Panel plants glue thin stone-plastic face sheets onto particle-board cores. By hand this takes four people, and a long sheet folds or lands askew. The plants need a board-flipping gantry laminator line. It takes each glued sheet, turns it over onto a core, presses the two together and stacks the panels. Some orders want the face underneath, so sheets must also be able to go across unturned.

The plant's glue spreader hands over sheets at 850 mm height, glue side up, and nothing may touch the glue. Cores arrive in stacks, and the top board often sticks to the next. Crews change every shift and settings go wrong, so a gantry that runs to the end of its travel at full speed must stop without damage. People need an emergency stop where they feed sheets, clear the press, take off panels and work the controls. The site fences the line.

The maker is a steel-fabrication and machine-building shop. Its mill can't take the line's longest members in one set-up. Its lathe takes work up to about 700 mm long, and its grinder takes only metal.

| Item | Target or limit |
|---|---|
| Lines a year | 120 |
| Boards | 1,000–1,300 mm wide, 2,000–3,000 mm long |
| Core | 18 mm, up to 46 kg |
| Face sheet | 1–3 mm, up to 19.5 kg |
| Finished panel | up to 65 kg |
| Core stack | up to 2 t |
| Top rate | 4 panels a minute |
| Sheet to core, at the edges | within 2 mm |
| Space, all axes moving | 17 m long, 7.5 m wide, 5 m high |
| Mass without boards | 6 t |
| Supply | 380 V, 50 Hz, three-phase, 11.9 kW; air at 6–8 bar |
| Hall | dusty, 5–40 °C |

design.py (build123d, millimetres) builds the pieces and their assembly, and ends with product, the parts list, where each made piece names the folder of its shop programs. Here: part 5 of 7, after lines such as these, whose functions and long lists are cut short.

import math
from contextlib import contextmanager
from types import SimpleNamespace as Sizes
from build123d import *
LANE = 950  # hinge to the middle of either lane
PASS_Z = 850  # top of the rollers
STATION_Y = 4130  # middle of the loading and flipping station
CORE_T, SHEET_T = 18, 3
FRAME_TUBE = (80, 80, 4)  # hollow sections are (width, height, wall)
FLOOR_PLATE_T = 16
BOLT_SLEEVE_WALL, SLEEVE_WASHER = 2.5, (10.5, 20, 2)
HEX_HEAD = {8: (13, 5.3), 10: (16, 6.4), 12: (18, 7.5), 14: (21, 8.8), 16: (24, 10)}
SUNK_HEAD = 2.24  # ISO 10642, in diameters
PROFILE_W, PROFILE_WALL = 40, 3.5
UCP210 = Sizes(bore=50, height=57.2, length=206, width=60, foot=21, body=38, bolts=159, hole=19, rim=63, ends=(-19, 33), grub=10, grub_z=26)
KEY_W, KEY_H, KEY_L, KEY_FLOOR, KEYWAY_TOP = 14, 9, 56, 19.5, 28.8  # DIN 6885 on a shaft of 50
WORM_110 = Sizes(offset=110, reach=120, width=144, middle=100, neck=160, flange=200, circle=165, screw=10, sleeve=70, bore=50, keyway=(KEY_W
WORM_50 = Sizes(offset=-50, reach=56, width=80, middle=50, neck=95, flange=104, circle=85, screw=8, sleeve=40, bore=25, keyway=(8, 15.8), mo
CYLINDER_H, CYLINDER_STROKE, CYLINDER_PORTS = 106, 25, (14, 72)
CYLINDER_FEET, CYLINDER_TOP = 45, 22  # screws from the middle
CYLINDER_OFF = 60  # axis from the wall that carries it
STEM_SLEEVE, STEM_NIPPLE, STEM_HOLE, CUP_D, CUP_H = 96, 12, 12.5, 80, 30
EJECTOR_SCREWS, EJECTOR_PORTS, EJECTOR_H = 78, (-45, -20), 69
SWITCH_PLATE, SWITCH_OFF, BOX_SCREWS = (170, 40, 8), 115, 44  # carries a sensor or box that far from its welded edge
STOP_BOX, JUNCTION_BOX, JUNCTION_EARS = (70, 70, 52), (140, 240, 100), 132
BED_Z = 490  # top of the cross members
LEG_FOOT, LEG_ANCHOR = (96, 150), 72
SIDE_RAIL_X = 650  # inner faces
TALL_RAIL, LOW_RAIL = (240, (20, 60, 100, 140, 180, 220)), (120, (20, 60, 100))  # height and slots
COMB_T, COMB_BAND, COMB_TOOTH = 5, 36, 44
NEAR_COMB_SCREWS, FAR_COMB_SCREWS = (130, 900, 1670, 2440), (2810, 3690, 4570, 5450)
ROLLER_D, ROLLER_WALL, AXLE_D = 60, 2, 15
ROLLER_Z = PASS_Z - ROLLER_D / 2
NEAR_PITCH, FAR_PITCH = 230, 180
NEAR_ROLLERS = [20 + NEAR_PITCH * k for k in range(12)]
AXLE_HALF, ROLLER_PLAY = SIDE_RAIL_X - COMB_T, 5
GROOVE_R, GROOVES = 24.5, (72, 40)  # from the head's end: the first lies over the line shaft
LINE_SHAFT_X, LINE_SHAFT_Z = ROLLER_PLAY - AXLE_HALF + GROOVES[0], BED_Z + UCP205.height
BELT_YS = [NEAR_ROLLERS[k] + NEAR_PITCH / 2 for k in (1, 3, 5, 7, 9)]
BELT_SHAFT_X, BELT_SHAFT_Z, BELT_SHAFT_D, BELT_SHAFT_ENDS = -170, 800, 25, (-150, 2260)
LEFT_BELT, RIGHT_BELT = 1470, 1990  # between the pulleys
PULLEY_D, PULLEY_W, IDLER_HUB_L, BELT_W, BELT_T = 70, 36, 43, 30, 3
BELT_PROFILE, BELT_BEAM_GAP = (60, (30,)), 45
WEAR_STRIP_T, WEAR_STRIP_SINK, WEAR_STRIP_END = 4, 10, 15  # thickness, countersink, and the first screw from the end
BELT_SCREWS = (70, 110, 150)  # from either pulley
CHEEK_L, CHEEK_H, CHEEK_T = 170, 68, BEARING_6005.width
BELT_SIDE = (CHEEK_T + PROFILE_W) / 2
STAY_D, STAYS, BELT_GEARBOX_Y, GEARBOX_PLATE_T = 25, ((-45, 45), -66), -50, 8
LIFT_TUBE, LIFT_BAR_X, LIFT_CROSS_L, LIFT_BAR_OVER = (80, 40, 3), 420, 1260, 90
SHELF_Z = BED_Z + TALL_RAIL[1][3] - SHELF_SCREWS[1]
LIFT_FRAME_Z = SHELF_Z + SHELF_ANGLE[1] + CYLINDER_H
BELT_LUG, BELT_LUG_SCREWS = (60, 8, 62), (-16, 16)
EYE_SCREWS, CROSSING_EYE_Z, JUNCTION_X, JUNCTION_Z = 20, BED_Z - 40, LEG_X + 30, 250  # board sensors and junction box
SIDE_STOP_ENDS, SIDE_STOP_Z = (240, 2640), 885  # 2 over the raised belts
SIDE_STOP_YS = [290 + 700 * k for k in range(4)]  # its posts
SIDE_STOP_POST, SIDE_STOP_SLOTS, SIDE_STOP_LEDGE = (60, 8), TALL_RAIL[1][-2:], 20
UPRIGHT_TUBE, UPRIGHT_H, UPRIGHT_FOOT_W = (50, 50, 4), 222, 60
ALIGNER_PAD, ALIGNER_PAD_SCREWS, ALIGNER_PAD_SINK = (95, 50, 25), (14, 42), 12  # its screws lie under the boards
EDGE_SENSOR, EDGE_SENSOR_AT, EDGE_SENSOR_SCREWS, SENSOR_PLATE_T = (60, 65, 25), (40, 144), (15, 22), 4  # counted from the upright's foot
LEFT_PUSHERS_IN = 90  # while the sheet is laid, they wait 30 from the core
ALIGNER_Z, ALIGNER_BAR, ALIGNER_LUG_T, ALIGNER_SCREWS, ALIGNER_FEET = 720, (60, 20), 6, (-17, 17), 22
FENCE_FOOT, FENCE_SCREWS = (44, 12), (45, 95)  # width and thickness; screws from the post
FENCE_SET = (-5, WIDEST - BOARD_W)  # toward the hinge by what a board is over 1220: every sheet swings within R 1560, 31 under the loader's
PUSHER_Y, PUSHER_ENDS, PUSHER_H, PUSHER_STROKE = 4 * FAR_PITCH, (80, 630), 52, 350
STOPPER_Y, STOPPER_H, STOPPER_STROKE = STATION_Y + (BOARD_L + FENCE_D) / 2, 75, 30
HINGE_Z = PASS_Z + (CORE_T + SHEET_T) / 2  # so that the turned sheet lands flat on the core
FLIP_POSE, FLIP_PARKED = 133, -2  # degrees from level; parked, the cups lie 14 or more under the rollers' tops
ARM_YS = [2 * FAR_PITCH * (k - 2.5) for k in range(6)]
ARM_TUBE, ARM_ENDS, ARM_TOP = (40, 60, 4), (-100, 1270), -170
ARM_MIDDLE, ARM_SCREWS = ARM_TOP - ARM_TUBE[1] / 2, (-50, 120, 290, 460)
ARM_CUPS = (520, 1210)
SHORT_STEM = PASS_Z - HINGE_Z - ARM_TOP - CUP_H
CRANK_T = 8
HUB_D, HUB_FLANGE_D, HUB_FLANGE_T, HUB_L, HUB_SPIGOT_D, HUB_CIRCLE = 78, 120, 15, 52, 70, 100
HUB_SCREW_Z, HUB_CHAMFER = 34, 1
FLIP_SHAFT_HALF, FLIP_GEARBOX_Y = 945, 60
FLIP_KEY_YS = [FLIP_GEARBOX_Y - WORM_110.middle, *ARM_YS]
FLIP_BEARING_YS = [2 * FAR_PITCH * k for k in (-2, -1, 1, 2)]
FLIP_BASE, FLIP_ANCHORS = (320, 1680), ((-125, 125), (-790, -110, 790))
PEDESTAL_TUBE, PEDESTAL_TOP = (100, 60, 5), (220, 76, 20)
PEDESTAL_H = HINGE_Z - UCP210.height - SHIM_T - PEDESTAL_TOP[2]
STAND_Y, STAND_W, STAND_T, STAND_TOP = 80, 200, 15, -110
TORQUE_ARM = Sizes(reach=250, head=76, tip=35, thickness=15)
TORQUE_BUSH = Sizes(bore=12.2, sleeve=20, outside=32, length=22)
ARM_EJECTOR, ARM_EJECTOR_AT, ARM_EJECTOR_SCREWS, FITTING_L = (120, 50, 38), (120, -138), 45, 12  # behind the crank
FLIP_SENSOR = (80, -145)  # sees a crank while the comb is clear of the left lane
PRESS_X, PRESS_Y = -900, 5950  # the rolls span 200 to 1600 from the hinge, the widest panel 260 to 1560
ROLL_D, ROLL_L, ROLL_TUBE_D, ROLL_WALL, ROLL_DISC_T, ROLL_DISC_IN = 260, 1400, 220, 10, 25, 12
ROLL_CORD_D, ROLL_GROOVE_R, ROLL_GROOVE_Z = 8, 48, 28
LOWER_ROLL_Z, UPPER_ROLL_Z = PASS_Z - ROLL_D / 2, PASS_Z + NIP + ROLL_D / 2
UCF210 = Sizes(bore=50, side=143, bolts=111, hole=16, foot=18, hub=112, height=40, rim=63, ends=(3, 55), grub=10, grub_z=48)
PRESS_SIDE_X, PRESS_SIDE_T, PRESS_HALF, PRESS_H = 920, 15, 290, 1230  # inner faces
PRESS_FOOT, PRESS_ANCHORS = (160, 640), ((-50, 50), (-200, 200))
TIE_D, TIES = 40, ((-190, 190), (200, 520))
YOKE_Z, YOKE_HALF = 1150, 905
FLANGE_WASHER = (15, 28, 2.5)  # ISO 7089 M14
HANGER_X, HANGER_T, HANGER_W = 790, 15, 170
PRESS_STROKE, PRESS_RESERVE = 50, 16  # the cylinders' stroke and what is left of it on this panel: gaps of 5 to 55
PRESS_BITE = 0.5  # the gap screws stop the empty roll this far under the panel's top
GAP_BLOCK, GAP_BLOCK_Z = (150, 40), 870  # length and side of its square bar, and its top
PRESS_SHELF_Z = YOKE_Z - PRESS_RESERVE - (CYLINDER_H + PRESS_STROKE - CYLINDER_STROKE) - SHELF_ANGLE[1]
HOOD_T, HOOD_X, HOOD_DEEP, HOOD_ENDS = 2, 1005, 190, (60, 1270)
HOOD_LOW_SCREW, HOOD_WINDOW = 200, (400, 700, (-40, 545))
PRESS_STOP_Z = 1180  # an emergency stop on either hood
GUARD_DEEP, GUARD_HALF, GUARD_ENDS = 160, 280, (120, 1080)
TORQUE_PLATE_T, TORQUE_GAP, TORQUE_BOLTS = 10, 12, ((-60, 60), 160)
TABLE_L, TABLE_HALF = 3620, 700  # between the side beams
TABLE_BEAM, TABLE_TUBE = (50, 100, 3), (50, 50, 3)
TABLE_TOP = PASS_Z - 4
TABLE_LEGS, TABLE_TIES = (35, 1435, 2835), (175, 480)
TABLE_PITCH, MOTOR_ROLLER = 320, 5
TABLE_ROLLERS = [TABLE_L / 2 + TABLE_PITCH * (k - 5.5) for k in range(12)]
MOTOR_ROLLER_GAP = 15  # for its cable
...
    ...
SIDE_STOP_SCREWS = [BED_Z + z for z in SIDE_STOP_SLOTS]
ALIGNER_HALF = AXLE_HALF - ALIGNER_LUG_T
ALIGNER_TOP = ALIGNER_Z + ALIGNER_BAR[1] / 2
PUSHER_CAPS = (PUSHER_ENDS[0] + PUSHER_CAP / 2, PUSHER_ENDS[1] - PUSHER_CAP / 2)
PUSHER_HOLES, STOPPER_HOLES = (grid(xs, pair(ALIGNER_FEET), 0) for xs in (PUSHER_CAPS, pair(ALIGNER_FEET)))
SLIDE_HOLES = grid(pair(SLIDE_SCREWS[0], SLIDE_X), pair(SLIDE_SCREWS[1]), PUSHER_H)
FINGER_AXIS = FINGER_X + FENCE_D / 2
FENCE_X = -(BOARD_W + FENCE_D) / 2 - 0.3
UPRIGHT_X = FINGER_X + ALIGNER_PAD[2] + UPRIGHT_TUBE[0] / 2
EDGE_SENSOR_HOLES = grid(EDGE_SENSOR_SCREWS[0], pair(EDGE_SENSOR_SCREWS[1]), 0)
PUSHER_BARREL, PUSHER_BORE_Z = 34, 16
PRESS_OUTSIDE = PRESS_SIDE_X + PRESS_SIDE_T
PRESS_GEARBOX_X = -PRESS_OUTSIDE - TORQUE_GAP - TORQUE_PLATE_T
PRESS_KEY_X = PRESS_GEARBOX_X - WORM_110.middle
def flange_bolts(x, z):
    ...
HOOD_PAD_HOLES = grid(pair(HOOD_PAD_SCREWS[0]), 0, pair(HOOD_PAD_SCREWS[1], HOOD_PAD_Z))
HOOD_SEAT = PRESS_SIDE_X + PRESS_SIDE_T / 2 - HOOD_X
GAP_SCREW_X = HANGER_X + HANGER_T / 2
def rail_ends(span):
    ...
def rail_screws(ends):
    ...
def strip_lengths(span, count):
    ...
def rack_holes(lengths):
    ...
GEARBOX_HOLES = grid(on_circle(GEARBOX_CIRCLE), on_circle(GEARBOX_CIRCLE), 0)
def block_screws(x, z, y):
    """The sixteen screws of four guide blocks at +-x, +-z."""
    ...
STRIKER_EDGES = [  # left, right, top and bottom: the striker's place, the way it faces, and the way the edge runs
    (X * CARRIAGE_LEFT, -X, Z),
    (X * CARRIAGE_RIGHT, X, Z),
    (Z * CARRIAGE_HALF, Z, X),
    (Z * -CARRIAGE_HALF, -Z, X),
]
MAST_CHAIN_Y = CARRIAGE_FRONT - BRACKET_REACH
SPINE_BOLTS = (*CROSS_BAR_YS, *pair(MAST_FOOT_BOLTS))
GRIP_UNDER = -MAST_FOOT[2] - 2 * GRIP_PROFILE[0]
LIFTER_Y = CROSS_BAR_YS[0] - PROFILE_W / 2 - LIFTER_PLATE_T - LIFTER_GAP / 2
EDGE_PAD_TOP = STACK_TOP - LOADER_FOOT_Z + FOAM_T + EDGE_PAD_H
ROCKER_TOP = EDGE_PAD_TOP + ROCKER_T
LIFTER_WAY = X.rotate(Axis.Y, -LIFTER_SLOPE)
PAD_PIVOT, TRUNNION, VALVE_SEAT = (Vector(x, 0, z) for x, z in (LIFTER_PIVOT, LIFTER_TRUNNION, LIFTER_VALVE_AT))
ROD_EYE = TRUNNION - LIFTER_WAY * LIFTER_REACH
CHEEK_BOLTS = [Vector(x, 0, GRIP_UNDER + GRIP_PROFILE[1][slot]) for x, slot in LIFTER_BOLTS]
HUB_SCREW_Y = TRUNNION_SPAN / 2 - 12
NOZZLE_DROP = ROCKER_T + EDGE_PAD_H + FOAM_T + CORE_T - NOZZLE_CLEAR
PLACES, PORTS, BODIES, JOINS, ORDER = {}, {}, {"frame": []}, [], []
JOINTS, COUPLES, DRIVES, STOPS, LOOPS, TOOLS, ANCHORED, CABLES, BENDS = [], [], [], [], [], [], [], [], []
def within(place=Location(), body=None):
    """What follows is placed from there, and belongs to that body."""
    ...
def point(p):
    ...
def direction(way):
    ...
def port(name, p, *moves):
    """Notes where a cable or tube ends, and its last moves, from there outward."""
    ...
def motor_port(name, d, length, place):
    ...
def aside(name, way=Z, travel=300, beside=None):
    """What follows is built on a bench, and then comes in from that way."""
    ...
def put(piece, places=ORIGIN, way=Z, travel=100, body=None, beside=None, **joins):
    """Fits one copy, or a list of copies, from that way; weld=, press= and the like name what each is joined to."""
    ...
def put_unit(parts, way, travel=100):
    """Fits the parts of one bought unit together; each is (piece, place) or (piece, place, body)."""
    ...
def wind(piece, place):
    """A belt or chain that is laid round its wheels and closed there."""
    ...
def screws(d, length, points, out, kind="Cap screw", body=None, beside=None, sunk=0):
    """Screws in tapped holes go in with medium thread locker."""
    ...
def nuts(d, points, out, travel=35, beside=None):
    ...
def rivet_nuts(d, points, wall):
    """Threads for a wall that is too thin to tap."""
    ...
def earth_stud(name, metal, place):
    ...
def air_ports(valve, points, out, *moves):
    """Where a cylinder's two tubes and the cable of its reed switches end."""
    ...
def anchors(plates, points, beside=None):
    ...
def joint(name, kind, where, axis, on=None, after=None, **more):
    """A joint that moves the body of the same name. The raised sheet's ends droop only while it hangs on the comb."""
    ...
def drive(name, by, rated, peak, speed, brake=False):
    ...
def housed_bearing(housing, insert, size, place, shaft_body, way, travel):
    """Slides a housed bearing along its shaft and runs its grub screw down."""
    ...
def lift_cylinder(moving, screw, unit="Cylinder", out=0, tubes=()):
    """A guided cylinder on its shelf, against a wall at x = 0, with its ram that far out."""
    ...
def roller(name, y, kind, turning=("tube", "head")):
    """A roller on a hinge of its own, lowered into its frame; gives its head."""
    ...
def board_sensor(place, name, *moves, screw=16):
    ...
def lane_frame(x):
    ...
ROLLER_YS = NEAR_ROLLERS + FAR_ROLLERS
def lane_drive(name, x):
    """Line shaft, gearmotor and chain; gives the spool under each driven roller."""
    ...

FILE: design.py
def roller_combs(x):
    with within(Pos(x, 0, 0)):
        for piece, rail, ys in (("Near roller comb", TALL_RAIL, NEAR_COMB_SCREWS), ("Far roller comb", LOW_RAIL, FAR_COMB_SCREWS)):
            for side in BOTH:
                put(piece, (side * (AXLE_HALF + COMB_T / 2), 0, 0), Z, 300)
                screws(8, 30, grid(side * AXLE_HALF, ys, BED_Z + rail[1][-1]), X * -side)


def lane_rollers(name, x, spools):
    """Rollers and their round belts."""
    before = None
    with within(Pos(x, 0, 0)):
        for k, y in enumerate(ROLLER_YS, 1):
            zone = "transfer" if y in NEAR_ROLLERS else "flip"
            body = f"{name} {zone} {'drive' if y in spools else 'slave'} roller {k}"
            head = roller(body, y, "Roller")
            if y in spools:
                belt, groove = wind("Quarter turn belt", (LINE_SHAFT_X, y, LINE_SHAFT_Z)), 0
                COUPLES.append({"follows": body, "drive": name, "ratio": 1, "between": [head, spools[y]], "belt": belt})
            else:
                groove = 1 - groove
                belt = wind("Long slave belt" if y - before.y == NEAR_PITCH else "Short slave belt", (GROOVES[groove] - ROLLER_HALF, before.y, ROLLER_Z))
                COUPLES.append({"follows": body, "drive": before.body, "between": [head, before.head], "belt": belt})
            before = Sizes(y=y, body=body, head=head)
        for side in BOTH:
            screws(8, 20, grid(side * SIDE_RAIL_X, ROLLER_YS, ROLLER_Z), X * side)


def lift_frame(lane):
    high, ends = LIFT_TUBE[1], (BELT_YS[0], BELT_YS[-1])
    with within(Pos(lane, 0, LIFT_FRAME_Z), "belt lift"):
        with aside("lift frame"):
            tubes = put("Lift cross tube", grid(0, ends, high / 2))
            for x in pair(LIFT_BAR_X):
                bar = put("Lift bar", at((x, 0, 1.5 * high), Z, Y), weld=tubes)
                put("Belt lug", [at((x, y - math.copysign(BELT_SIDE, lane) + PROFILE_W / 2, 2 * high), Z, Y) for y in BELT_YS], weld=bar)
        screws(8, 16, grid(pair(SIDE_RAIL_X - CYLINDER_OFF), [v for y in ends for v in pair(CYLINDER_TOP, y)], LIFT_TUBE[2]), Z, sunk=high)


def cross_belts(cylinders):
    """Five pairs of belts on one shaft, and their gearmotor; all rise together between the rollers."""
    lift, shaft = "belt lift", "cross belts"
    joint(lift, "slide", (0, BELT_YS[2], LIFT_FRAME_Z), Z, range=[0, CYLINDER_STROKE])
    STOPS.extend({"joint": lift, "at": end, "between": cylinders[0]} for end in (0, CYLINDER_STROKE))
    drive(lift, cylinders[0], 935 * len(cylinders), 1870 * len(cylinders), 100)
    with within(Pos(BELT_SHAFT_X, 0, BELT_SHAFT_Z), lift):
        joint(shaft, "hinge", (0, BELT_YS[2], 0), -Y)
        runs = []
        for k, y in enumerate(BELT_YS, 1):
            with within(Pos(0, y, 0)):
                with aside("belt line"):
                    plate = put("Splice plate", at(ORIGIN, -Y, X))
                    seat = at((0, -CHEEK_T / 2, 0), Y)
                    _, outer = put_unit([("Belt shaft inner ring", seat, shaft), ("Belt shaft outer ring", seat)], Y, 30)
                    JOINS.append([outer, plate, "press"])
                    for side, hand, length in ((-1, "Left", LEFT_BELT), (1, "Right", RIGHT_BELT)):
                        middle, idler = -side * BELT_SIDE, f"{hand.lower()} idler {k}"
                        front = middle - PROFILE_W / 2
                        put(f"{hand} belt beam", (0, middle, -BELT_PROFILE[0] / 2))
                        with within(Pos(side * length / 2, middle, BELT_PROFILE[0] / 2)):
                            put(f"{hand} wear strip")
                            screws(4, 8, grid(wear_strip_screws(length), 0, WEAR_STRIP_T - (WEAR_STRIP_SINK - SUNK_HEAD * 4) / 2), Z, "Countersunk screw")
                        screws(8, 35, grid([side * s for s in BELT_SCREWS], side * CHEEK_T / 2, 0), Y * side)
                        put("Idler plate", at((side * length, front, 0), -Y, X * -side), -Y)
                        screws(8, 35, grid([side * (length - s) for s in BELT_SCREWS], front - CHEEK_T, 0), -Y)
                        seat = at((side * length, front, 0), Y)
                        _, rim = put_unit([("Idler hub", seat), ("Idler rim", seat, idler)], Y)
                        screws(12, 55, [(side * length, front + IDLER_HUB_L, 0)], Y)
                        joint(idler, "hinge", (side * length, middle, 0), -Y)
                        pulley = put("Belt pulley", at((0, -side * CHEEK_T / 2, 0), Y * -side, Z), Y * -side, body=shaft)
                        runs.append((hand, (side * length / 2, y + middle, 0), idler, rim, pulley))
                for side in BOTH:
                    screws(8, 30, grid([x + s for x in belt_lug_xs(side) for s in BELT_LUG_SCREWS], PROFILE_W / 2 + BELT_LUG[1] - side * BELT_SIDE, 0), Y)
        with aside("gearbox bracket", -Y):
            plate = put("Gearbox plate", at((0, BELT_GEARBOX_Y, 0), -Y, X))
            put("Gearbox stay", [at(p, Y) for p in grid(STAYS[0], BELT_GEARBOX_Y + GEARBOX_PLATE_T, STAYS[1])], Y, weld=plate)
        screws(10, 30, grid(STAYS[0], BELT_YS[0] + CHEEK_T / 2, STAYS[1]), Y)
        put("Belt shaft", at(ORIGIN, -X, Y), -Y, BELT_SHAFT_ENDS[1] - BELT_SHAFT_ENDS[0], shaft)  # h9 bar that slides through; two pulleys nip each inner ring
        screws(8, 16, [(0, place[1], BELT_SHAFT_D / 2 + 16) for _, place, *_ in runs], Z, "Set screw", shaft)
        put("Belt key", at(ORIGIN, -X, Y), -X, 20, shaft)
        seat = at((0, BELT_GEARBOX_Y, 0), Y, -X)
        motor, _, output = put_unit([("Belt motor", seat), ("Small worm gearbox", seat), ("Small worm output", seat, shaft)], -Y, 200)
        screws(8, 20, grid(on_circle(WORM_50.circle), BELT_GEARBOX_Y + GEARBOX_PLATE_T, on_circle(WORM_50.circle)), Y)
        motor_port(shaft, *WORM_50.motor, seat * worm_input(WORM_50))
        for hand, place, idler, rim, pulley in runs:
            COUPLES.append({"follows": idler, "drive": shaft, "between": [rim, pulley], "belt": wind(f"{hand} cross belt", place)})
    drive(shaft, [motor, output], 30, 60, 560)  # 0.37 kW x 0.8 at 93 rpm: 21 m/min


def side_stop():
    """Four posts on the left lane's outer rail, and the bar that they carry."""
    thickness = SIDE_STOP_POST[1]
    with within(Pos(-LANE - SIDE_RAIL_X - PROFILE_W, 0, 0)):
        for y in SIDE_STOP_YS:
            with aside("side stop post", -X, 100):
                put("Side stop ledge", (0, y, SIDE_STOP_Z - PROFILE_W / 2), X, weld=put("Side stop post", (0, y, 0)))
        screws(8, 35, grid(-thickness, SIDE_STOP_YS, SIDE_STOP_SCREWS), -X)
        put("Side stop bar", at((PROFILE_W / 2, 0, SIDE_STOP_Z), Z, Y))
        screws(8, 35, grid(-thickness, SIDE_STOP_YS, SIDE_STOP_Z), -X)


def lanes():
    """Both roller lanes with their aligners, the cross belts and their side stop."""
    both, cylinders, spools = {"left lane": -LANE, "right lane": LANE}, [], {}
    for name, x in both.items():
        lane_frame(x)
        spools[name] = lane_drive(name, x)
        for side in BOTH:
            for y in (BELT_YS[0], BELT_YS[-1]):
                with within(at((x + side * SIDE_RAIL_X, y, SHELF_Z), Z, X * -side)):
                    cylinders.append(lift_cylinder("belt lift", screw=35))
        lift_frame(x)
        roller_combs(x)
        aligner(name, x)
    cross_belts(cylinders)
    for name, x in both.items():
        lane_rollers(name, x, spools[name])
    side_stop()


def aligner_bar():
    with aside("aligner bar"):
        put("Aligner bar")
        for side in BOTH:
            put("Aligner lug", at((side * ALIGNER_HALF, 0, -ALIGNER_TOP), Z, X * side), X * side)
            screws(8, 20, grid(side * AXLE_HALF, ALIGNER_SCREWS, ALIGNER_Z - ALIGNER_TOP), X * side)
    for side in BOTH:
        screws(8, 35, grid(side * ALIGNER_HALF, ALIGNER_SCREWS, BED_Z + LOW_RAIL[1][-1] - ALIGNER_TOP), X * -side)


def air_axis(name, unit, axis, stroke, force, speed, out=0):
    """A cylinder whose ram stands that far out."""
    cylinder, ends = put_unit([(f"{unit} body", ORIGIN), (f"{unit} ram", axis * out, name)], Z), [-out, stroke - out]
    joint(name, "slide", ORIGIN, axis, range=ends)
    STOPS.extend({"joint": name, "at": end, "between": cylinder} for end in ends)
    drive(name, cylinder, force, force, speed)


def fence(name):
    with within(Pos(FENCE_X, 0, 0)):
        with within(body=name), aside("fence", Z, 150):
            foot = put("Fence foot")
            put("Fence post", weld=foot)
        clamps = screws(8, 30, grid(FENCE_SCREWS, 0, FENCE_FOOT[1]), Z)
        joint(name, "slide", ORIGIN, -X, range=list(FENCE_SET), holds_by=[clamps[0], foot])
        STOPS.extend({"joint": name, "at": end, "between": [foot, screw]} for end, screw in zip(FENCE_SET, clamps))


def side_aligner():
    """The upright with its pad and sensor, on a foot that fits a pusher's slide."""
    half, (out, up) = UPRIGHT_TUBE[0] / 2, EDGE_SENSOR_AT
    foot = put("Upright foot")
    with within(Pos(UPRIGHT_X, 0, PUSHER_H + FENCE_FOOT[1])):
        upright, seat = put("Aligner upright", weld=foot), at((out, half + SENSOR_PLATE_T, up), Y, X)
        put("Upright cap", (0, 0, UPRIGHT_H), weld=upright)
        put("Sensor plate", seat, Y, weld=upright)
        with within(at((-half, 0, 0), -X, Z)):
            put("Aligner pad")
            screws(5, 30, grid(ALIGNER_PAD_SCREWS, 0, ALIGNER_PAD[2] - (ALIGNER_PAD_SINK - SUNK_HEAD * 5) / 2), Z, "Countersunk screw")
        with within(seat):
            put("Edge sensor")
            screws(4, 30, [(a, b, EDGE_SENSOR[2]) for a, b, _ in EDGE_SENSOR_HOLES], Z)
            port("edge sensor", (0, EDGE_SENSOR[1] / 2, EDGE_SENSOR[2] / 2), Y * 150)


def aligner(name, x):
    """Two pushers run in between the rollers and draw the board against posts on the hinge's side; a third bar carries its end stop."""
    outward, drawn_in = X * math.copysign(1, x), LEFT_PUSHERS_IN if x < 0 else 0
    for end, y in zip(("near", "far"), pair(PUSHER_Y, STATION_Y)):
        with within(at((x, y, ALIGNER_TOP), Z, outward)):
            aligner_bar()
            fence(f"{name} {end} fence")
            air_axis(f"{name} {end} pusher", "Pusher", -X, PUSHER_STROKE, 295, 200, drawn_in)
            screws(6, 50, [(a, b, PUSHER_BARREL) for a, b, _ in PUSHER_HOLES], Z)
            air_ports("pushers", grid((*PUSHER_CAPS, sum(PUSHER_ENDS) / 2), -30, PUSHER_BORE_Z), -Y)
            with within(Pos(-drawn_in, 0, 0), f"{name} {end} pusher"):
                top = PUSHER_H + FENCE_FOOT[1]
                with aside("finger", Z, 150):
                    if x < 0 and end == "near":
                        side_aligner()
                    else:
                        put("Pusher finger", (FINGER_AXIS, 0, top), weld=put("Pusher foot"))
                screws(6, 22, [(a, b, top) for a, b, _ in SLIDE_HOLES], Z)
    with within(at((x, STOPPER_Y, ALIGNER_TOP), Z, outward)):
        aligner_bar()
        air_axis(f"{name} stop", "Stopper", Z, STOPPER_STROKE, 750, 200)
        screws(6, 90, [(a, b, STOPPER_H) for a, b, _ in STOPPER_HOLES], Z)
        air_ports("end stop", grid(29, 0, (12, 45, 60)), X, Y * -50 * outward.X)


def flip_arm(y, side):
    """An arm with its crank, hub and cups, slid onto its key from the nearer end of the shaft."""
    width, _, wall = ARM_TUBE
    with within(Pos(0, y, 0)):
        put("Shaft key", at((0, 0, KEY_FLOOR), Z, Y), Z, 20)
        with aside("flip arm", Y * side, FLIP_SHAFT_HALF + 100 - abs(y)):
            put("Arm crank", at((0, -width / 2 - CRANK_T, 0), -Y, X))
            arm = put("Flip arm", (0, 0, ARM_MIDDLE), Y)
            screws(8, 12, grid(ARM_SCREWS, wall - width / 2, ARM_MIDDLE), Y, sunk=width)
            put("Arm plug", (ARM_ENDS[1], 0, ARM_MIDDLE), X, press=arm)
            put("Arm hub", at((0, -width / 2, 0), Y, Z), Y)
            screws(10, 20, grid(on_circle(HUB_CIRCLE), -width / 2 - CRANK_T, on_circle(HUB_CIRCLE)), -Y)
            rivet_nuts(10, grid(ARM_CUPS, 0, ARM_TOP), arm)
            put("Short stem", [at(p, -Z, X) for p in grid(ARM_CUPS, 0, ARM_TOP)], Z, 30)
            put("Arm cup", [at(p, -Z) for p in grid(ARM_CUPS, 0, ARM_TOP + SHORT_STEM)], Z, 20)
            with within(at((ARM_EJECTOR_AT[0], -width / 2, ARM_EJECTOR_AT[1]), Y, X)):
                put("Arm ejector")
                screws(5, 45, grid(pair(ARM_EJECTOR_SCREWS), 0, ARM_EJECTOR[2]), Z)
        screws(10, 10, [(0, HUB_SCREW_Z - width / 2, KEY_FLOOR + KEY_H + 10)], Z, "Set screw")
    return arm


COMB_PLACE = Pos(0, STATION_Y, HINGE_Z) * Rot(0, -FLIP_POSE, 0)
COMB_PARKED = {"flip": FLIP_PARKED - FLIP_POSE}


def flip_unit():
    """The stand, and the comb that is lowered onto it with its bearings and gearmotor."""
    upright = Rot(0, FLIP_POSE, 0)
    with within(Pos(0, STATION_Y, 0)):
        with aside("flip stand"):
            base = put("Flip base")
            put("Gearbox stand", at((0, STAND_Y, HINGE_Z), Y, -X), weld=base)
            for y in FLIP_BEARING_YS:
                put("Pedestal top", (0, y, PEDESTAL_H), weld=put("Pedestal", (0, y, 0), weld=base))
        earth_stud("line earth", base, at((FLIP_ANCHORS[0][0], -620, FLOOR_PLATE_T), Z, -Y))
        anchors([base], grid(*FLIP_ANCHORS, FLOOR_PLATE_T))
        put("Shim pack", grid(0, FLIP_BEARING_YS, PEDESTAL_H + PEDESTAL_TOP[2]))
    with aside("flip comb"), within(COMB_PLACE, "flip"):
        joint("flip", "hinge", ORIGIN, -Y, "frame", range=[FLIP_PARKED - FLIP_POSE, 180 - FLIP_POSE])
        put("Flip shaft", at(ORIGIN, Z, Y))
        put("Shaft key", at((0, FLIP_KEY_YS[0], KEY_FLOOR), Z, Y), Z, 20)
        seat = upright * at((0, FLIP_GEARBOX_Y, 0), Y, -X)
        motor, _, output = put_unit([("Brake motor", seat, "frame"), ("Large worm gearbox", seat, "frame"), ("Large worm output", at((0, FLIP_GEARBOX_Y, 0), Y, Z))], -Y, FLIP_SHAFT_HALF + 150)
        with within(seat * worm_input(WORM_110), "frame"):
            motor_port("flip", *WORM_110.motor, Location())
            port("sensors", (0, 0, -WORM_110.motor[1]), Z * -330)  # encoder
        with within(seat, "frame"):
            with aside("torque arm", Z, FLIP_SHAFT_HALF):
                put("Torque bush", Y * -TORQUE_ARM.reach, press=put("Torque arm"))
            screws(10, 35, grid(on_circle(WORM_110.circle), on_circle(WORM_110.circle), TORQUE_ARM.thickness), Z)
        for y in sorted(ARM_YS + FLIP_BEARING_YS, key=abs):
            side = math.copysign(1, y)
            if y in ARM_YS:
                arm = flip_arm(y, side)
            else:
                with within(upright, "frame"):
                    housed_bearing("Large pillow block", "Large pillow ring", UCP210, at((0, y, 0), Y, -X), "flip", Y * side, FLIP_SHAFT_HALF + 100 - abs(y))
        TOOLS.append({"on": arm, "at": point((LANE, 0, PASS_Z - HINGE_Z)), "payload_kg": 19.5})
    screws(16, 40, grid(pair(UCP210.bolts / 2), [STATION_Y + y for y in FLIP_BEARING_YS], HINGE_Z - UCP210.height + UCP210.foot), Z, "Bolt")
    pin = Vector(0, STATION_Y + STAND_Y, HINGE_Z - TORQUE_ARM.reach)
    screws(12, 55, [pin + Y * STAND_T], Y, beside=X * 200)
    nuts(12, [pin - Y * TORQUE_BUSH.length], -Y, travel=20, beside=X * 200)
    sensor = Vector(FLIP_SENSOR[0], STATION_Y + STAND_Y, HINGE_Z + FLIP_SENSOR[1])
    put("Flip sensor", at(sensor, -Y), -Y, 80)
    port("sensors", sensor - Y * 14, Y * -30, Z * (30 - sensor.Z))
    drive("flip", [motor, output], 550, 1000, 105, brake=True)  # 1.5 kW x 0.67 at 17.5 rpm


def press_roll(name, shaft, z, wall_x):
    """A welded, rubber-covered roll with its two flange bearings; gives its left disc."""
    with within(Pos(0, 0, z)):
        joint(name, "hinge", ORIGIN, -X)
        with within(body=name):
            spindle = put(shaft)
            discs = [put("Roll disc", at((side * (ROLL_L / 2 - ROLL_DISC_IN), 0, 0), X * side), X * side, 600, press=spindle, weld=spindle) for side in BOTH]
            tube = put("Roll tube", at((-ROLL_L / 2, 0, 0), X), X, 2 * PRESS_SIDE_X, weld=discs)
            put("Roll sleeve", at((-ROLL_L / 2, 0, 0), X), X, 2 * PRESS_SIDE_X, overmould=tube)
        for side in BOTH:
            housed_bearing("Flange bearing", "Flange bearing ring", UCF210, at((side * wall_x, 0, 0), X * -side, Y), name, X * side, 300)
    return discs[0]


def bolt_flange(side, wall_x, z):
    for edge in BOTH:
        seats, out = [Vector(p) for p in flange_bolts(side * (wall_x - UCF210.foot), z) if p[1] * edge > 0], X * -side
        put("Flange washer", [at(p, out) for p in seats], out, 10, beside=Y * edge * 400)
        screws(14, 35, [p + out * FLANGE_WASHER[2] for p in seats], out, "Bolt", beside=Y * edge * 400)

def press():
    """Both rolls are driven. The upper one waits on two gap screws, and bears on the panel with up to 5 kN from two air cylinders and its weight."""
    lower, lift = "press roll", "press lift"
    with within(Pos(PRESS_X, PRESS_Y, 0)):
        with aside("press frame"):
            for side in BOTH:
                with within(at((side * PRESS_SIDE_X, 0, 0), Z, X * side)), aside("press side", X):
                    ANCHORED.append(put("Press foot", (PRESS_SIDE_T / 2, 0, 0)))
                    wall = put("Press side", weld=ANCHORED[-1])
                    put("Gap block", (0, 0, GAP_BLOCK_Z), -X, weld=wall)
                    for edge in BOTH:
                        put("Hood pad", at((PRESS_SIDE_T / 2, edge * PRESS_HALF, 0), Z, X * edge), Y * edge, weld=wall)
                    if side > 0:
                        earth_stud("line earth", ANCHORED[-1], at((-40, 260, FLOOR_PLATE_T), Z, Y))
                if side < 0:
                    put("Press tie", [at(p, X) for p in grid(-PRESS_SIDE_X, *TIES)], X)
                    with aside("lower roll", X):
                        driver = press_roll(lower, "Lower roll shaft", LOWER_ROLL_Z, PRESS_SIDE_X)
                screws(16, 40, grid(side * PRESS_OUTSIDE, *TIES), X * side, "Bolt")
        anchors([], [(x + side * (PRESS_SIDE_X + PRESS_SIDE_T / 2), y, z) for side in BOTH for x, y, z in grid(*PRESS_ANCHORS, FLOOR_PLATE_T)])
        for side in BOTH:
            bolt_flange(side, PRESS_SIDE_X, LOWER_ROLL_Z)
        put("Shaft key", (PRESS_KEY_X, 0, LOWER_ROLL_Z + KEY_FLOOR), Z, 20, lower)
        with within(at((PRESS_GEARBOX_X, 0, LOWER_ROLL_Z), X, Y)):
            with aside("press drive", -Z):
                put("Torque spacer", (0, TORQUE_BOLTS[1], TORQUE_PLATE_T), weld=put("Torque plate"))
                motor, _, output = put_unit([("Press motor", ORIGIN), ("Press worm gearbox", ORIGIN), ("Press worm output", Rot(0, 0, 90), lower)], -Z)
                screws(10, 30, grid(on_circle(WORM_110.circle), on_circle(WORM_110.circle), TORQUE_PLATE_T), Z)
            screws(12, 35, grid(*TORQUE_BOLTS, 0), -Z, "Bolt")
            motor_port(lower, *WORM_110.motor, worm_input(WORM_110))
        drive(lower, [motor, output], 315, 600, 210, brake=True)  # 1.5 kW x 0.78 at 35 rpm: 28 m/min, set down to the lane's speed

        cylinders, gap_screws, hangers_z = [], [], UPPER_ROLL_Z - HANGER_W / 2
        for side in BOTH:
            with aside("gap screw", Z, 100):
                gap_screws += screws(16, 80, [(side * GAP_SCREW_X, 0, hangers_z - PRESS_BITE - HEX_HEAD[16][1])], Z, "Bolt")
                put("Jam nut", (side * GAP_SCREW_X, 0, GAP_BLOCK_Z), -Z)
            with within(at((side * PRESS_SIDE_X, 0, PRESS_SHELF_Z), Z, X * -side)):
                cylinders.append(lift_cylinder(lift, screw=25, unit="Press cylinder", out=PRESS_RESERVE, tubes=(Z * -625, X * 150, Y * side * (400 + side * 120))))
        stroke = [-PRESS_BITE, PRESS_STROKE - PRESS_RESERVE]
        joint(lift, "slide", (0, 0, YOKE_Z), Z, range=stroke)
        drive(lift, cylinders[0], 1500 * len(cylinders), 1870 * len(cylinders), 100)
        with within(body=lift):
            with aside("yoke"):
                yoke = put("Yoke", (0, 0, YOKE_Z + FRAME_TUBE[1] / 2))
                hangers = put("Roll hanger", [at((side * HANGER_X, 0, 0), Z, X * side) for side in BOTH], -Z, weld=yoke)
                with aside("upper roll", -Z):
                    follower = press_roll("upper roll", "Upper roll shaft", UPPER_ROLL_Z, HANGER_X)
                for side in BOTH:
                    bolt_flange(side, HANGER_X, UPPER_ROLL_Z)
            screws(8, 16, grid(pair(PRESS_SIDE_X - CYLINDER_OFF), pair(CYLINDER_TOP), YOKE_Z + FRAME_TUBE[2]), Z, sunk=FRAME_TUBE[1])
        STOPS.extend({"joint": lift, "at": end, "between": meeting} for end, meeting in zip(stroke, ([hangers[0], gap_screws[0]], cylinders[0])))
        belt = wind("Crossed belt", (ROLL_DISC_IN - ROLL_L / 2 - ROLL_GROOVE_Z, 0, LOWER_ROLL_Z))
        COUPLES.append({"follows": "upper roll", "drive": lower, "between": [follower, driver], "belt": belt, "crossed": True})
        BENDS.append([belt, follower])

        for side, piece in zip(BOTH, ("Drive hood", "Press hood")):
            with within(at((side * HOOD_X, 0, 0), Z, X * side)):
                with aside("hood", X, 400):
                    hood = put(piece)
                    put("Hood lid", (0, 0, HOOD_ENDS[1]), weld=hood)
                    if side < 0:
                        lid = put("Guard lid", (GUARD_DEEP, 0, GUARD_ENDS[1]), weld=put("Drive guard", (GUARD_DEEP, 0, 0), X, weld=hood))
                        put("Hood shoulder", grid(0, pair(GUARD_HALF - 6), GUARD_ENDS[1] + HOOD_T), X, weld=[hood, lid])
                    panel_control("Emergency stop head", at((0, 0, PRESS_STOP_Z), X, Y))
                    port("sensors", (-45, 10, PRESS_STOP_Z), Y * 240, Z * (30 - PRESS_STOP_Z), Y * 90)
                for edge in BOTH:
                    face = Vector(HOOD_SEAT, edge * (PRESS_HALF + HOOD_T))
                    screws(6, 16, [face + Z * HOOD_LOW_SCREW], Y * edge)
                    screws(8, 16, [face + p for p in HOOD_PAD_HOLES], Y * edge)


STOP_PLATES = [at((8 - TABLE_HALF - TABLE_BEAM[0], y, TABLE_TOP - TABLE_BEAM[1]), -X, -Z) for y in (250, TABLE_L - 250)]  # under the outer beam


def idle_rollers(name):
    for k, y in enumerate(TABLE_ROLLERS, 1):
        roller(f"{name} roller {k}", y, "Table roller", ["tube"])


def driven_rollers(name):
    """The motor roller lies in the middle, and round belts carry its drive to both ends."""
    bodies, heads = [name if k == MOTOR_ROLLER else f"{name} roller {k + 1}" for k in range(len(TABLE_ROLLERS))], []
    for body, y in zip(bodies, TABLE_ROLLERS):
        if body == name:
            seat = at((0, y, ROLLER_Z), X)
            unit = put_unit([("Motor roller stator", seat), ("Motor roller shell", seat, joint(name, "hinge", seat.position, -X))], Z)
            drive(name, unit, 2.2, 5.4, 980)  # 50 W x 0.75 at 163 rpm: 31 m/min
            port("sensors", (TABLE_HALF - MOTOR_ROLLER_GAP / 2, y, ROLLER_Z - AXLE_D / 2), Z * (40 - ROLLER_Z))
            heads.append(unit[1])
        else:
            heads.append(roller(body, y, "Outfeed roller"))
    for k, y in enumerate(TABLE_ROLLERS[:-1]):
        follower, driver = (k, k + 1) if k < MOTOR_ROLLER else (k + 1, k)
        belt = wind("Outfeed belt", (GROOVES[k % 2] + ROLLER_PLAY - TABLE_HALF, y, ROLLER_Z))
        COUPLES.insert(len(COUPLES) - k * (k < MOTOR_ROLLER), {"follows": bodies[follower], "drive": bodies[driver], "between": [heads[follower], heads[driver]], "belt": belt})


def roller_table(name, place, rollers):
    width, height, wall = TABLE_BEAM
    x, beams, outfeed = TABLE_HALF + width / 2, [], rollers is driven_rollers
    levels = [TABLE_TIES[0]] if outfeed else [TABLE_TIES[0], TABLE_TOP - height - TABLE_TUBE[0] / 2]
    with within(place):
        with aside("roller table"):
            for side in BOTH:
                with aside("table side", X * side):
                    beam = put("Table beam", at((side * x, TABLE_L / 2, TABLE_TOP - height / 2), Z, X * side))
                    beams.append(beam)
                    legs = put("Table leg", [at((side * x, y, FLOOR_PLATE_T), Z, X * -side) for y in TABLE_LEGS], -Z, weld=beam)
                    for k, y in enumerate(TABLE_LEGS[:-1]):
                        put("Table long tie", [at((side * x, y + TABLE_TUBE[0] / 2, z), Y, -Z) for z in TABLE_TIES], X, weld=legs[k:k + 2])
                    ANCHORED.extend(put("Leg foot", (side * x, y, 0), -Z, weld=leg) for leg, y in zip(legs, TABLE_LEGS))
                    if side < 0:
                        put("Side guide", grid(-SIDE_GUIDE_X - SIDE_GUIDE[0] / 2, SIDE_GUIDE_YS, TABLE_TOP), weld=beam)
                        put("Switch plate", STOP_PLATES, -X, weld=beam)
                if side < 0:
                    ties = put("Table cross tie", [at((-TABLE_HALF, y, z), X, -Z) for z in levels for y in TABLE_LEGS], X)
                JOINS.extend([tie, leg, "weld"] for tie, leg in zip(ties, legs * 2))
            if outfeed:
                put("End stop", (0, TABLE_L, 0), Y, weld=beams)
            else:
                for across in SKID_XS:
                    first = put("Skid", at((across, TABLE_L / 2, 0), Z, -X), weld=ties[-3:-1])
                    put("Skid", (across, TABLE_L / 2, 0), weld=[first, ties[-1]])
        anchors([], grid(pair(x), [y + LEG_ANCHOR for y in TABLE_LEGS], FLOOR_PLATE_T))
        for plate in STOP_PLATES:
            with within(plate * Pos(SWITCH_OFF, 0, 0)):
                put("Emergency stop head", (0, 0, STOP_BOX[2]), press=put("Stop box"))
                screws(5, 16, grid(pair(BOX_SCREWS), 0, 4), Z)
                along = [] if outfeed else [Y * (plate.position.Y + 500)]  # behind the legs, to the lane
                port("sensors", (STOP_BOX[0] / 2, 0, 30), X * (TABLE_TOP - height - SWITCH_OFF - STOP_BOX[0]), *along)
        rollers(name)
        if outfeed:  # this sensor slows the panel, which then creeps against two buffers under the stacker
            put("Buffer", [at(p, -Y) for p in grid(pair(END_BUFFERS[0]), TABLE_L, END_BUFFERS[1])], -Y, 30)
            top = TABLE_TIES[0] + TABLE_TUBE[0] / 2
            rivet_nuts(5, grid(pair(EYE_SCREWS), TABLE_LEGS[-1], top), ties[-1])
            board_sensor(Pos(0, TABLE_LEGS[-1], top), "sensors", Z * -top)
        for side in BOTH:
            screws(8, 20, grid(side * (TABLE_HALF + wall), TABLE_ROLLERS, ROLLER_Z), X * side, sunk=width)


STACK_STOP_PLATE = at((0, LONG_PORTAL_YS[-1] - POST_TUBE[1] / 2, PRESS_STOP_Z), -X, -Y)  # an emergency stop on the finished stack's outer side
STACK_EYE = at((POST_TUBE[0] / 2, LONG_PORTAL_YS[1] - 70, STACK_TOP - CORE_T / 2), -Y, X)  # the table rises until this sensor sees the top board's edge


def portal(x, ys, girders, saddle_ys):
    """Posts and girders, welded flat on the floor and then stood up."""
    half, under = POST_TUBE[1] / 2, PORTAL_H - POST_TUBE[0]
    with within(Pos(x, 0, 0)):
        with aside("portal"):
            posts, tubes = [put("Portal post", (0, ys[0], 0))], []
            for piece, near, far in zip(girders, ys, ys[1:]):
                tubes.append(put(piece, (0, (near + far) / 2, PORTAL_H - half), Y, weld=posts[-1]))
                posts.append(put("Portal post", (0, far, 0), Y, weld=tubes[-1]))
                for post, y, side in ((posts[-2], near + half, X), (posts[-1], far - half, -X)):
                    put("Gusset", [at((g, y, under), Z, side) for g in pair(GUSSET_X)], -Z, weld=[post, tubes[-1]])
            feet = [put("Portal foot", (0, y, 0), -Z, weld=post) for post, y in zip(posts, ys)]
            for post, y in zip(posts, ys):
                put("Post cap", (0, y, PORTAL_H), weld=post)
            for tube, y in zip(tubes, saddle_ys):
                put("Saddle", (0, y, PORTAL_H), weld=tube)
            if x == PORTAL_X:
                put("Switch plate", STACK_EYE, X, weld=posts[1])
                put("Switch plate", STACK_STOP_PLATE, -Y, weld=posts[-1])
        if x == PORTAL_X:
            board_sensor(STACK_EYE * Pos(SWITCH_OFF, 0, 0), "sensors", Y * (100 - STACK_TOP), Z * 280)
            with within(STACK_STOP_PLATE * Pos(SWITCH_OFF, 0, 0)):
                put("Emergency stop head", (0, 0, STOP_BOX[2]), press=put("Stop box"))
                screws(5, 16, grid(pair(BOX_SCREWS), 0, 4), Z)
                port("stack stop", (-STOP_BOX[0] / 2, 0, 30), X * -40, Z * 75, X * -70)  # round to the post's outer face
            earth_stud("portal earth", feet[0], at((-70, ys[0] - PORTAL_ANCHORS, FLOOR_PLATE_T), Z, -Y))
        anchors(feet, [p for y in ys for p in grid(pair(PORTAL_ANCHORS), pair(PORTAL_ANCHORS, y), FLOOR_PLATE_T)])


def riser(x, y):
    with within(Pos(x, y, PORTAL_H + SADDLE_T)):
        with aside("riser"):
            flange = put("Flange")
            tube = put("Riser", (0, 0, FLANGE_T), weld=flange)
            put("Saddle", (0, 0, FLANGE_T + RISER_L), weld=tube)
        screws(16, 35, grid(*FLANGE_BOLTS, FLANGE_T), Z, "Bolt")


def guide(rail, ends, blocks, moving):
    """A rail along x on z = 0, and its blocks, which run on from its near end."""
    put(rail)
    screws(6, 25, grid(rail_screws(ends), 0, SCREW_SEAT), Z, sunk=RAIL_H - SCREW_SEAT)
    for x in sorted(blocks, reverse=True):
        put("Guide block", (x, 0, 0), -X, x - ends[0] + 50, moving)


def fit_rack(piece, lengths, place):
    with within(place):
        rack = put(piece)
        screws(6, 25, grid(rack_holes(lengths), RACK_SCREW_OFF, SCREW_SEAT), Z, sunk=RACK_W - SCREW_SEAT)
    return rack


def servo(name, kind, length, place, turn):
    """A servo with its gearbox on the carriage plate, and its pinion, turned into mesh."""
    shaft_body, back = f"{name} {kind.lower()} pinion", -GEARBOX_L - length
    with within(place):
        port(name, (0, SERVO_W / 2 + 22, back + 30), Y * 20)
        port(name, (0, SERVO_W / 2 + 5, back - 15), Y * 20)
        motor, _, output = put_unit([(f"{kind} motor", ORIGIN), (f"{kind} gearbox", ORIGIN), (f"{kind} output", Rot(0, 0, turn), shaft_body)], -Z)
        screws(6, 25, [(x, y, CARRIAGE_T) for x, y, _ in GEARBOX_HOLES], Z)
        with within(Pos(0, 0, PINION_FACE) * Rot(0, 0, turn), shaft_body):
            pinion = put("Pinion")
            screws(6, 8, [(PINION_KEY_TOP + 8, 0, -PINION_HUB_L / 2)], X, "Set screw")
    return [motor, output], pinion


def fit_buffer(stop):
    """The buffer's stud clamps its seat to the stop block, and goes in with medium thread locker."""
    with within(stop * Pos(BUFFER_OFF, 0, 0)):
        put("Buffer seat", ORIGIN, Z, 30)
        return put("Gantry buffer", (0, 0, BUFFER_PLATE_T), Z, GANTRY_BUFFER.stud_l + 5)


def fit_striker(edge):
    with within(at(*edge)):
        striker = put("Striker")
        screws(6, 20, grid(pair(STRIKER_SCREWS), 0, BUFFER_PLATE_T - (STRIKER_SINK - SUNK_HEAD * 6) / 2), Z, "Countersunk screw")
    return striker


def chain_end(place, thin_wall=None):
    with within(place):
        if thin_wall:
            rivet_nuts(5, grid(0, pair(CHAIN_SCREWS), 0), thin_wall)
        put("Chain end", ORIGIN, Z, 40)
        screws(5, 16 if thin_wall else 10, grid(0, pair(CHAIN_SCREWS), CHAIN_FLOOR), Z)


def frame_ejectors():
    for side in BOTH:
        with within(at((side * (SPINE_X + PROFILE_W / 2), EJECTOR_Y, -MAST_FOOT[2] - PROFILE_W / 2), X * side, Y)):
            put("Vacuum ejector")
            screws(8, 30, grid(pair(EJECTOR_SCREWS), 0, 5), Z)


def lifter_cheek(side):
    with within(Pos(0, side * (LIFTER_GAP + LIFTER_PLATE_T) / 2, 0)), aside("cheek", -Y, 40):
        cheek = put("Lifter cheek")
        put("Lifter bush", [at(p - Y * LIFTER_PLATE_T / 2, Y) for p in (PAD_PIVOT, TRUNNION)], Y, 20, press=cheek)


def edge_lifter():
    """The pad's rocker and the slanted cylinder swing between two cheeks on the front cross bar; the rod pushes the pad's outer end up."""
    pad, swing, rod, front = "edge pad", "edge cylinder", "edge lifter", Y * -(LIFTER_GAP / 2 + LIFTER_PLATE_T)
    with within(Pos(0, LIFTER_Y, 0)):
        seat, pivot = at(TRUNNION, LIFTER_WAY, Y.cross(LIFTER_WAY)), at(PAD_PIVOT, Y, -X)
        with aside("edge lifter", -Y, 200):
            lifter_cheek(1)
            with within(body=pad), aside("rocker", -Y, 150):
                lever = put("Lifter lever")
                put("Lever hub", pivot, Y, weld=lever)
                put("Rocker plate", (0, 0, EDGE_PAD_TOP), -Z, 150, weld=lever)
                put("Lever pin", pivot, -Y)
                screws(6, 6, [PAD_PIVOT + (-TRUNNION_D / 2 - 6, HUB_SCREW_Y, 0)], -X, "Set screw")
                put_unit([(piece, (0, 0, EDGE_PAD_TOP)) for piece in ("Edge pad", "Edge pad mat")], -Z, 150)
                screws(6, 16, grid(*EDGE_PAD_SCREWS, ROCKER_TOP), Z)
                put("Air nozzle", (*NOZZLE_AT, ROCKER_TOP), Z, NOZZLE_DROP + 10)
                cylinder = put_unit([("Lifter body", seat, swing), ("Lifter rod", seat, rod)], LIFTER_WAY)
                with within(body=rod):
                    put("Clevis screw", at(ROD_EYE - Y * CLEVIS_W / 2, -Y), -Y, 50)
                    nuts(10, [ROD_EYE + Y * CLEVIS_W / 2], Y)
            put("Lifter spacer", [at(p - Y * LIFTER_GAP / 2, Y) for p in CHEEK_BOLTS], -Y)
            lifter_cheek(-1)
        screws(8, 110, [front + p for p in CHEEK_BOLTS], -Y)
        with within(at(front + VALVE_SEAT, -Y, X)):
            put("Lifter valve")
            screws(4, 30, grid(pair(LIFTER_VALVE_SCREWS), 0, LIFTER_VALVE[2]), Z)
        with within(seat, swing):
            for z in LIFTER_CAPS[:-1]:
                port(rod, (-LIFTER_W / 2 - FITTING_L, 0, z), X * -15)
            port(rod, (0, 0, LIFTER_CAPS[-1] + LIFTER_CAP / 2 + FITTING_L), Z * 30, Vector(-25, 0, 70), X * -55, Vector(30, 0, -110))
        joint(pad, "hinge", PAD_PIVOT, -Y)
        joint(swing, "hinge", TRUNNION, -Y)
        joint(rod, "slide", TRUNNION, -LIFTER_WAY, swing, range=[0, LIFTER_STROKE])
        LOOPS.append({"between": [rod, pad], "at": point(ROD_EYE), "axis": direction(Y)})
    STOPS.extend({"joint": rod, "at": end, "between": cylinder} for end in (0, LIFTER_STROKE))
    drive(rod, cylinder, 700, 1400, 50)  # at 3 and 6 bar


def suction_frame():
    """The loader's spines, cross bars, three rows of foam grippers and edge lifter."""
    height, top, under = GRIP_PROFILE[0], -MAST_FOOT[2], GRIP_UNDER
    rows = [("Front cross bar", "Front suction", FRONT_STEM_XS), *[("Grip cross bar", "Suction", STEM_XS)] * 2]
    with aside("suction frame", -Z):
        bars = []
        for y, (piece, _, stem_xs) in zip(CROSS_BAR_YS, rows):
            bars.append(put(piece, (0, y, under)))
            put("Crush sleeve", grid(stem_xs, y, under + PROFILE_WALL))
        put("Bolt sleeve", grid(pair(SPINE_X), CROSS_BAR_YS, under + PROFILE_WALL))
        for x in pair(SPINE_X):
            with within(at((x, 0, top - height), Z, Y)), aside("spine"):
                put("Grip spine")
                put("Bolt sleeve", grid(SPINE_BOLTS, 0, 0), -Z)
        screws(10, 180, grid(pair(SPINE_X), pair(CROSS_BAR_YS[-1]), top), Z, "Bolt")
        nuts(10, grid(pair(SPINE_X), pair(CROSS_BAR_YS[-1]), under), -Z)
        frame_ejectors()
    screws(10, 110, grid(pair(SPINE_X), pair(MAST_FOOT_BOLTS), 0), Z, "Bolt")
    seats = grid(pair(SPINE_X), pair(MAST_FOOT_BOLTS), top - height - SLEEVE_WASHER[2])
    put("Sleeve washer", seats, -Z, 35)
    nuts(10, seats, -Z)
    screws(10, 190, grid(pair(SPINE_X), 0, 0), Z, "Bolt")
    nuts(10, grid(pair(SPINE_X), 0, under), -Z)
    for y, (_, gripper, stem_xs) in zip(CROSS_BAR_YS, rows):
        with aside("suction bar", -Z, 120):
            put_unit([(f"{gripper} {part}", (0, y, under - LONG_STEM)) for part in ("bar", "mat")], Z)
            put("Long stem", grid(stem_xs, y, under))
        nuts(12, grid(stem_xs, y, under + height), Z)
    edge_lifter()
    TOOLS.append({"on": bars[1], "at": point((0, 0, under - LONG_STEM - FOAM_BAR_H - FOAM_T)), "payload_kg": 46})  # a core of 1300 x 3000


def cup_frame():
    """The stacker's slim frame, with twelve cups on short stems."""
    top, ends = -MAST_FOOT[2], pair(CROSS_BAR_YS[-1])
    under = top - 2 * PROFILE_W
    with aside("cup frame", -Z):
        bars = put("Stacker cross bar", grid(0, CROSS_BAR_YS, under + PROFILE_W / 2))
        put("Stacker spine", [at((x, 0, top - PROFILE_W / 2), Z, Y) for x in pair(SPINE_X)])
        put("Sleeve washer", grid(pair(SPINE_X), ends, top), Z, 35)
        screws(10, 70, grid(pair(SPINE_X), ends, top + SLEEVE_WASHER[2]), Z, "Bolt")
        frame_ejectors()
    screws(10, 40, grid(pair(SPINE_X), pair(MAST_FOOT_BOLTS), 0), Z, "Bolt")
    screws(10, 80, grid(pair(SPINE_X), 0, 0), Z, "Bolt")
    for y in CROSS_BAR_YS:
        put("Stacker stem", grid(STEM_XS, y, under), -Z)
        put("Stacker cup", grid(STEM_XS, y, under - STACKER_STEM), -Z, 20)
        nuts(12, grid(STEM_XS, y, under + PROFILE_W), Z)
    TOOLS.append({"on": bars[1], "at": point((0, 0, under - STACKER_STEM - CUP_H)), "payload_kg": 65})  # a panel of 1300 x 3000

def gantry(name, span, racks, trays, y, beam_z, mast_x, foot_z, hand, gripper):
    """Beam, carriage, mast and gripper. hand is 1 where the travel motor stands left of the mast."""
    travel, lift = f"{name} travel", f"{name} lift"
    along, high = mast_x - PORTAL_X, beam_z - foot_z  # where the carriage stands on the beam and on the mast
    title, top, insets, lift_ends = name.capitalize(), BEAM_TUBE[1] / 2, STOP_INSETS[name], LIFT_ENDS[name]
    tray_z = -CHAIN_OFF - TRAY_SECTION[2]
    left, right = sorted((hand * CARRIAGE_LEFT, hand * CARRIAGE_RIGHT))
    first, last = insets[0] + STOP_REACH - left, span - insets[1] - STOP_REACH - right
    with within(Pos(PORTAL_X, y, beam_z)):
        stops = [at((insets[0], BEAM_FACE, 0), X, -Y), at((span - insets[1], BEAM_FACE, 0), -X, -Y)]
        with aside("beam"):
            tube = put(f"{title} beam", (0, BEAM_Y, 0))
            for x, way in ((-BEAM_OVER, -X), (span + BEAM_OVER, X)):
                put("Beam cap", at((x, BEAM_Y, 0), way, Y), way, weld=tube)
            put("Flange", grid((0, span), BEAM_Y, -top - FLANGE_T), -Z, weld=tube)
            for strip in RACK_STRIPS[name]:
                put(f"{title} {strip} strip", at((0, BEAM_FACE - STRIP_T / 2, BEAM_RAILS), -Y, X), -Y, weld=tube)
            for start, _ in strip_lengths(span, RAIL_STRIPS[name]):
                put(f"{title} rail strip", at((start - RAIL_INSETS[span], BEAM_FACE - STRIP_T / 2, -BEAM_RAILS), -Y, X), -Y, weld=tube)
            put("Stop block", stops, -Y, weld=tube)
            put("Home flag", [at((x + hand * TRAVEL_SENSOR[0], BEAM_FACE, FLAG_Z), -Y, X) for x in (first + FLAG_L / 2, last - FLAG_L / 2)], -Y, weld=tube)
            put("Tray arm", [at((x + s, TRAY_Y - TRAY_OFF, tray_z), -X, Z) for x in trays for s in TRAY_SCREWS], Y, weld=tube)
        screws(16, 35, [(x + a, BEAM_Y + b, -top) for x in (0, span) for a, b, _ in grid(*FLANGE_BOLTS, 0)], Z, "Bolt")
        for z in pair(BEAM_RAILS):
            with within(at((0, BEAM_FACE - STRIP_T, z), -Y, X)):
                guide(f"{title} rail", rail_ends(span), pair(TRAVEL_BLOCKS, along), travel)
        beam_rack = fit_rack(f"{title} rack", len(racks), at((sum(racks) / len(racks), BEAM_FACE - STRIP_T, BEAM_RAILS - RACK_OFF), -Y, X))
        beam_buffers = [fit_buffer(stop) for stop in stops]

    on_beam = along + hand * TRAVEL_PINION[0] - (min(racks) - RACK_L / 2)  # each pinion from the start of its rack
    on_mast = high + LIFT_PINION[1] - (MAST_RACKS[0] - RACK_L / 2)
    with within(Pos(mast_x, y, beam_z), travel):
        travel_seat = (hand * TRAVEL_PINION[0], CARRIAGE_FRONT, TRAVEL_PINION[1])
        lift_seat = (hand * LIFT_PINION[0], CARRIAGE_BACK, LIFT_PINION[1])
        standoffs = [hand * x for x in STANDOFFS[0]]
        with aside("carriage", -Y):
            with within(at((0, CARRIAGE_FRONT + CARRIAGE_T / 2, 0), Z, X * hand)):
                put("Carriage plate")
                strikers = [fit_striker(edge) for edge in STRIKER_EDGES]
            travel_servo, travel_pinion = servo(name, "Travel", TRAVEL_SERVO_L, at(travel_seat, Y, -X), 90 - math.degrees(on_beam % TOOTH / PINION_R))
            lift_servo, lift_pinion = servo(name, "Lift", LIFT_SERVO_L, at(lift_seat, -Y, X), 90 + hand * (90 + math.degrees(on_mast % TOOTH / PINION_R)))
            brushes = [at((travel_seat[0] + off, CARRIAGE_BACK, travel_seat[2]), Y, -X) for off in pair(BRUSH_OFF)]
            brushes += [at((lift_seat[0], CARRIAGE_FRONT, lift_seat[2] + off), -Y, Z * hand) for off in pair(BRUSH_OFF)]
            for seat in brushes:
                with within(seat):
                    put("Rack brush")
                    screws(5, 16, grid(0, BRUSH_SCREWS, BRUSH_FOOT), Z)
            put("Standoff", [at(p, -Y) for p in grid(standoffs, CARRIAGE_FRONT, STANDOFFS[1])], -Y)
            screws(8, 30, grid(standoffs, CARRIAGE_BACK, STANDOFFS[1]), Y)
            put("Home sensor", at((hand * TRAVEL_SENSOR[0], CARRIAGE_FRONT, TRAVEL_SENSOR[1]), -Y), -Y)
            put("Home sensor", at((LIFT_SENSOR[0], CARRIAGE_BACK, LIFT_SENSOR[1]), Y), Y)
            port(name, (hand * TRAVEL_SENSOR[0], CARRIAGE_FRONT - 14, TRAVEL_SENSOR[1]), Y * -45, X * hand * 50)
            port(name, (LIFT_SENSOR[0], CARRIAGE_BACK + 14, LIFT_SENSOR[1]), Y * 16, X * hand * LIFT_LEAD_X, Y * -23)
        screws(6, 22, block_screws(TRAVEL_BLOCKS, BEAM_RAILS, CARRIAGE_FRONT), -Y)

        with within(Pos(0, 0, -high), lift), aside("mast", -Y):
            back, clear = MAST_TUBE[1] / 2, CARRIAGE_HALF + STOP_REACH
            stops = [at((0, back, lift_ends[1] + clear), -Z, Y), at((0, back, lift_ends[0] - clear), Z, Y)]
            tube = put("Mast" if name == "loader" else "Stacker mast")
            put("Mast cap", (0, 0, MAST_LENGTHS[name]), weld=tube)
            put("Mast foot", ORIGIN, -Z, weld=tube)
            put("Stop block", stops, Y, weld=tube)
            put("Home flag", [at((0, back, z), Y, Z) for z in (lift_ends[0] + FLAG_L / 2, lift_ends[1] - FLAG_L / 2)], Y, weld=tube)
            put("Mirrored rack strip" if hand > 0 else "Mast rack strip", at((hand * MAST_RAILS, back + STRIP_T / 2, 0), Y, Z * -hand), Y, weld=tube)
            put("Mast rail strip", at((-hand * MAST_RAILS, back + STRIP_T / 2, 0), Y, Z), Y, weld=tube)
            for x in pair(MAST_RAILS):
                with within(at((x, back + STRIP_T, 0), Y, Z)):
                    guide("Mast rail", MAST_RAIL_ENDS, pair(LIFT_BLOCKS, high), travel)
            mast_rack = fit_rack("Mast rack", len(MAST_RACKS), at((hand * (MAST_RAILS + RACK_OFF), back + STRIP_T, sum(MAST_RACKS) / len(MAST_RACKS)), Y, Z * -hand))
            mast_buffers = [fit_buffer(stop) for stop in stops]
            chain_end(at((hand * MAST_TUBE[0] / 2, MAST_CHAIN_Y, MAST_CHAIN_Z), X * hand, Z), tube)
        screws(6, 22, block_screws(MAST_RAILS, LIFT_BLOCKS, CARRIAGE_BACK), Y, beside=Y * 300)

        for piece, thickness, screw_xs, screw, reach, bracket in (
            ("Chain bracket", BRACKET_T, BRACKET_SCREWS, 16, BRACKET_REACH, at((hand * LIFT_BRACKET[0], CARRIAGE_FRONT, LIFT_BRACKET[1]), Z * -hand, X * hand)),
            ("Tall chain bracket", TALL_BRACKET_T, TALL_BRACKET_SCREWS, 22, TALL_BRACKET_REACH, at((hand * TRAVEL_BRACKET[0], CARRIAGE_BACK, TRAVEL_BRACKET[1]), -X, Z)),
        ):
            with within(bracket):
                with aside("chain bracket", X):
                    put(piece)
                    chain_end(at((-thickness, reach, 0), -X, Z))
                screws(6, screw, grid(screw_xs, thickness, 0), Y, beside=Y * 300)
        put("Carriage front", at((0, CARRIAGE_FRONT - STANDOFF_L - FRONT_T / 2, 0), Z, X * hand), -Y, 200)
        screws(8, 20, grid(standoffs, CARRIAGE_FRONT - STANDOFF_L - FRONT_T, STANDOFFS[1]), -Y, beside=Y * -400)

        travel_range = [first - along, last - along]
        lift_range = [high - lift_ends[1], high - lift_ends[0]]
        joint(travel, "slide", (0, CARRIAGE_BACK, 0), X, "frame", range=travel_range, after={lift: CARRY_Z - foot_z, **COMB_PARKED})
        joint(lift, "slide", (0, CARRIAGE_FRONT, 0), Z, range=lift_range)
        joint(f"{travel} pinion", "hinge", travel_seat, Y)
        joint(f"{lift} pinion", "hinge", lift_seat, Y)
        with within(Pos(0, 0, -high), lift):
            board_sensor(at((0, MAST_EYE_Y, -MAST_FOOT[2]), -Z, X), lift, Z * -80)
            gripper()

    for x in trays:
        with within(Pos(PORTAL_X + x, y + TRAY_Y, beam_z + tray_z)):
            tray = put("Chain tray")
            screws(5, 10, grid(TRAY_SCREWS, 0, TRAY_SECTION[2]), Z)
            if x == trays[0]:
                chain_end(Pos(CHAIN_ANCHOR, 0, TRAY_SECTION[2]), tray)

    per_mm = math.degrees(1 / PINION_R)
    COUPLES.append({"follows": f"{travel} pinion", "drive": travel, "ratio": -per_mm, "between": [travel_pinion, beam_rack]})
    COUPLES.append({"follows": f"{lift} pinion", "drive": lift, "ratio": hand * per_mm, "between": [lift_pinion, mast_rack]})
    for axis, ends, faces, buffers in ((travel, travel_range, strikers[:2][::hand], beam_buffers), (lift, lift_range, strikers[2:], mast_buffers)):
        STOPS.extend({"joint": axis, "at": end, "between": [striker, buffer]} for end, striker, buffer in zip(ends, faces, buffers))
    drive(travel, travel_servo, 1000, 3000, 940, brake=True)  # 3.2 N m x 10 x 0.95 on a radius of 30
    drive(lift, lift_servo, 2250, 5000, 620, brake=True)  # 4.8 N m x 15 x 0.94 on a radius of 30
    return Sizes(at=(mast_x, y, beam_z), hand=hand, high=high, anchor=PORTAL_X + trays[0] + CHAIN_ANCHOR)
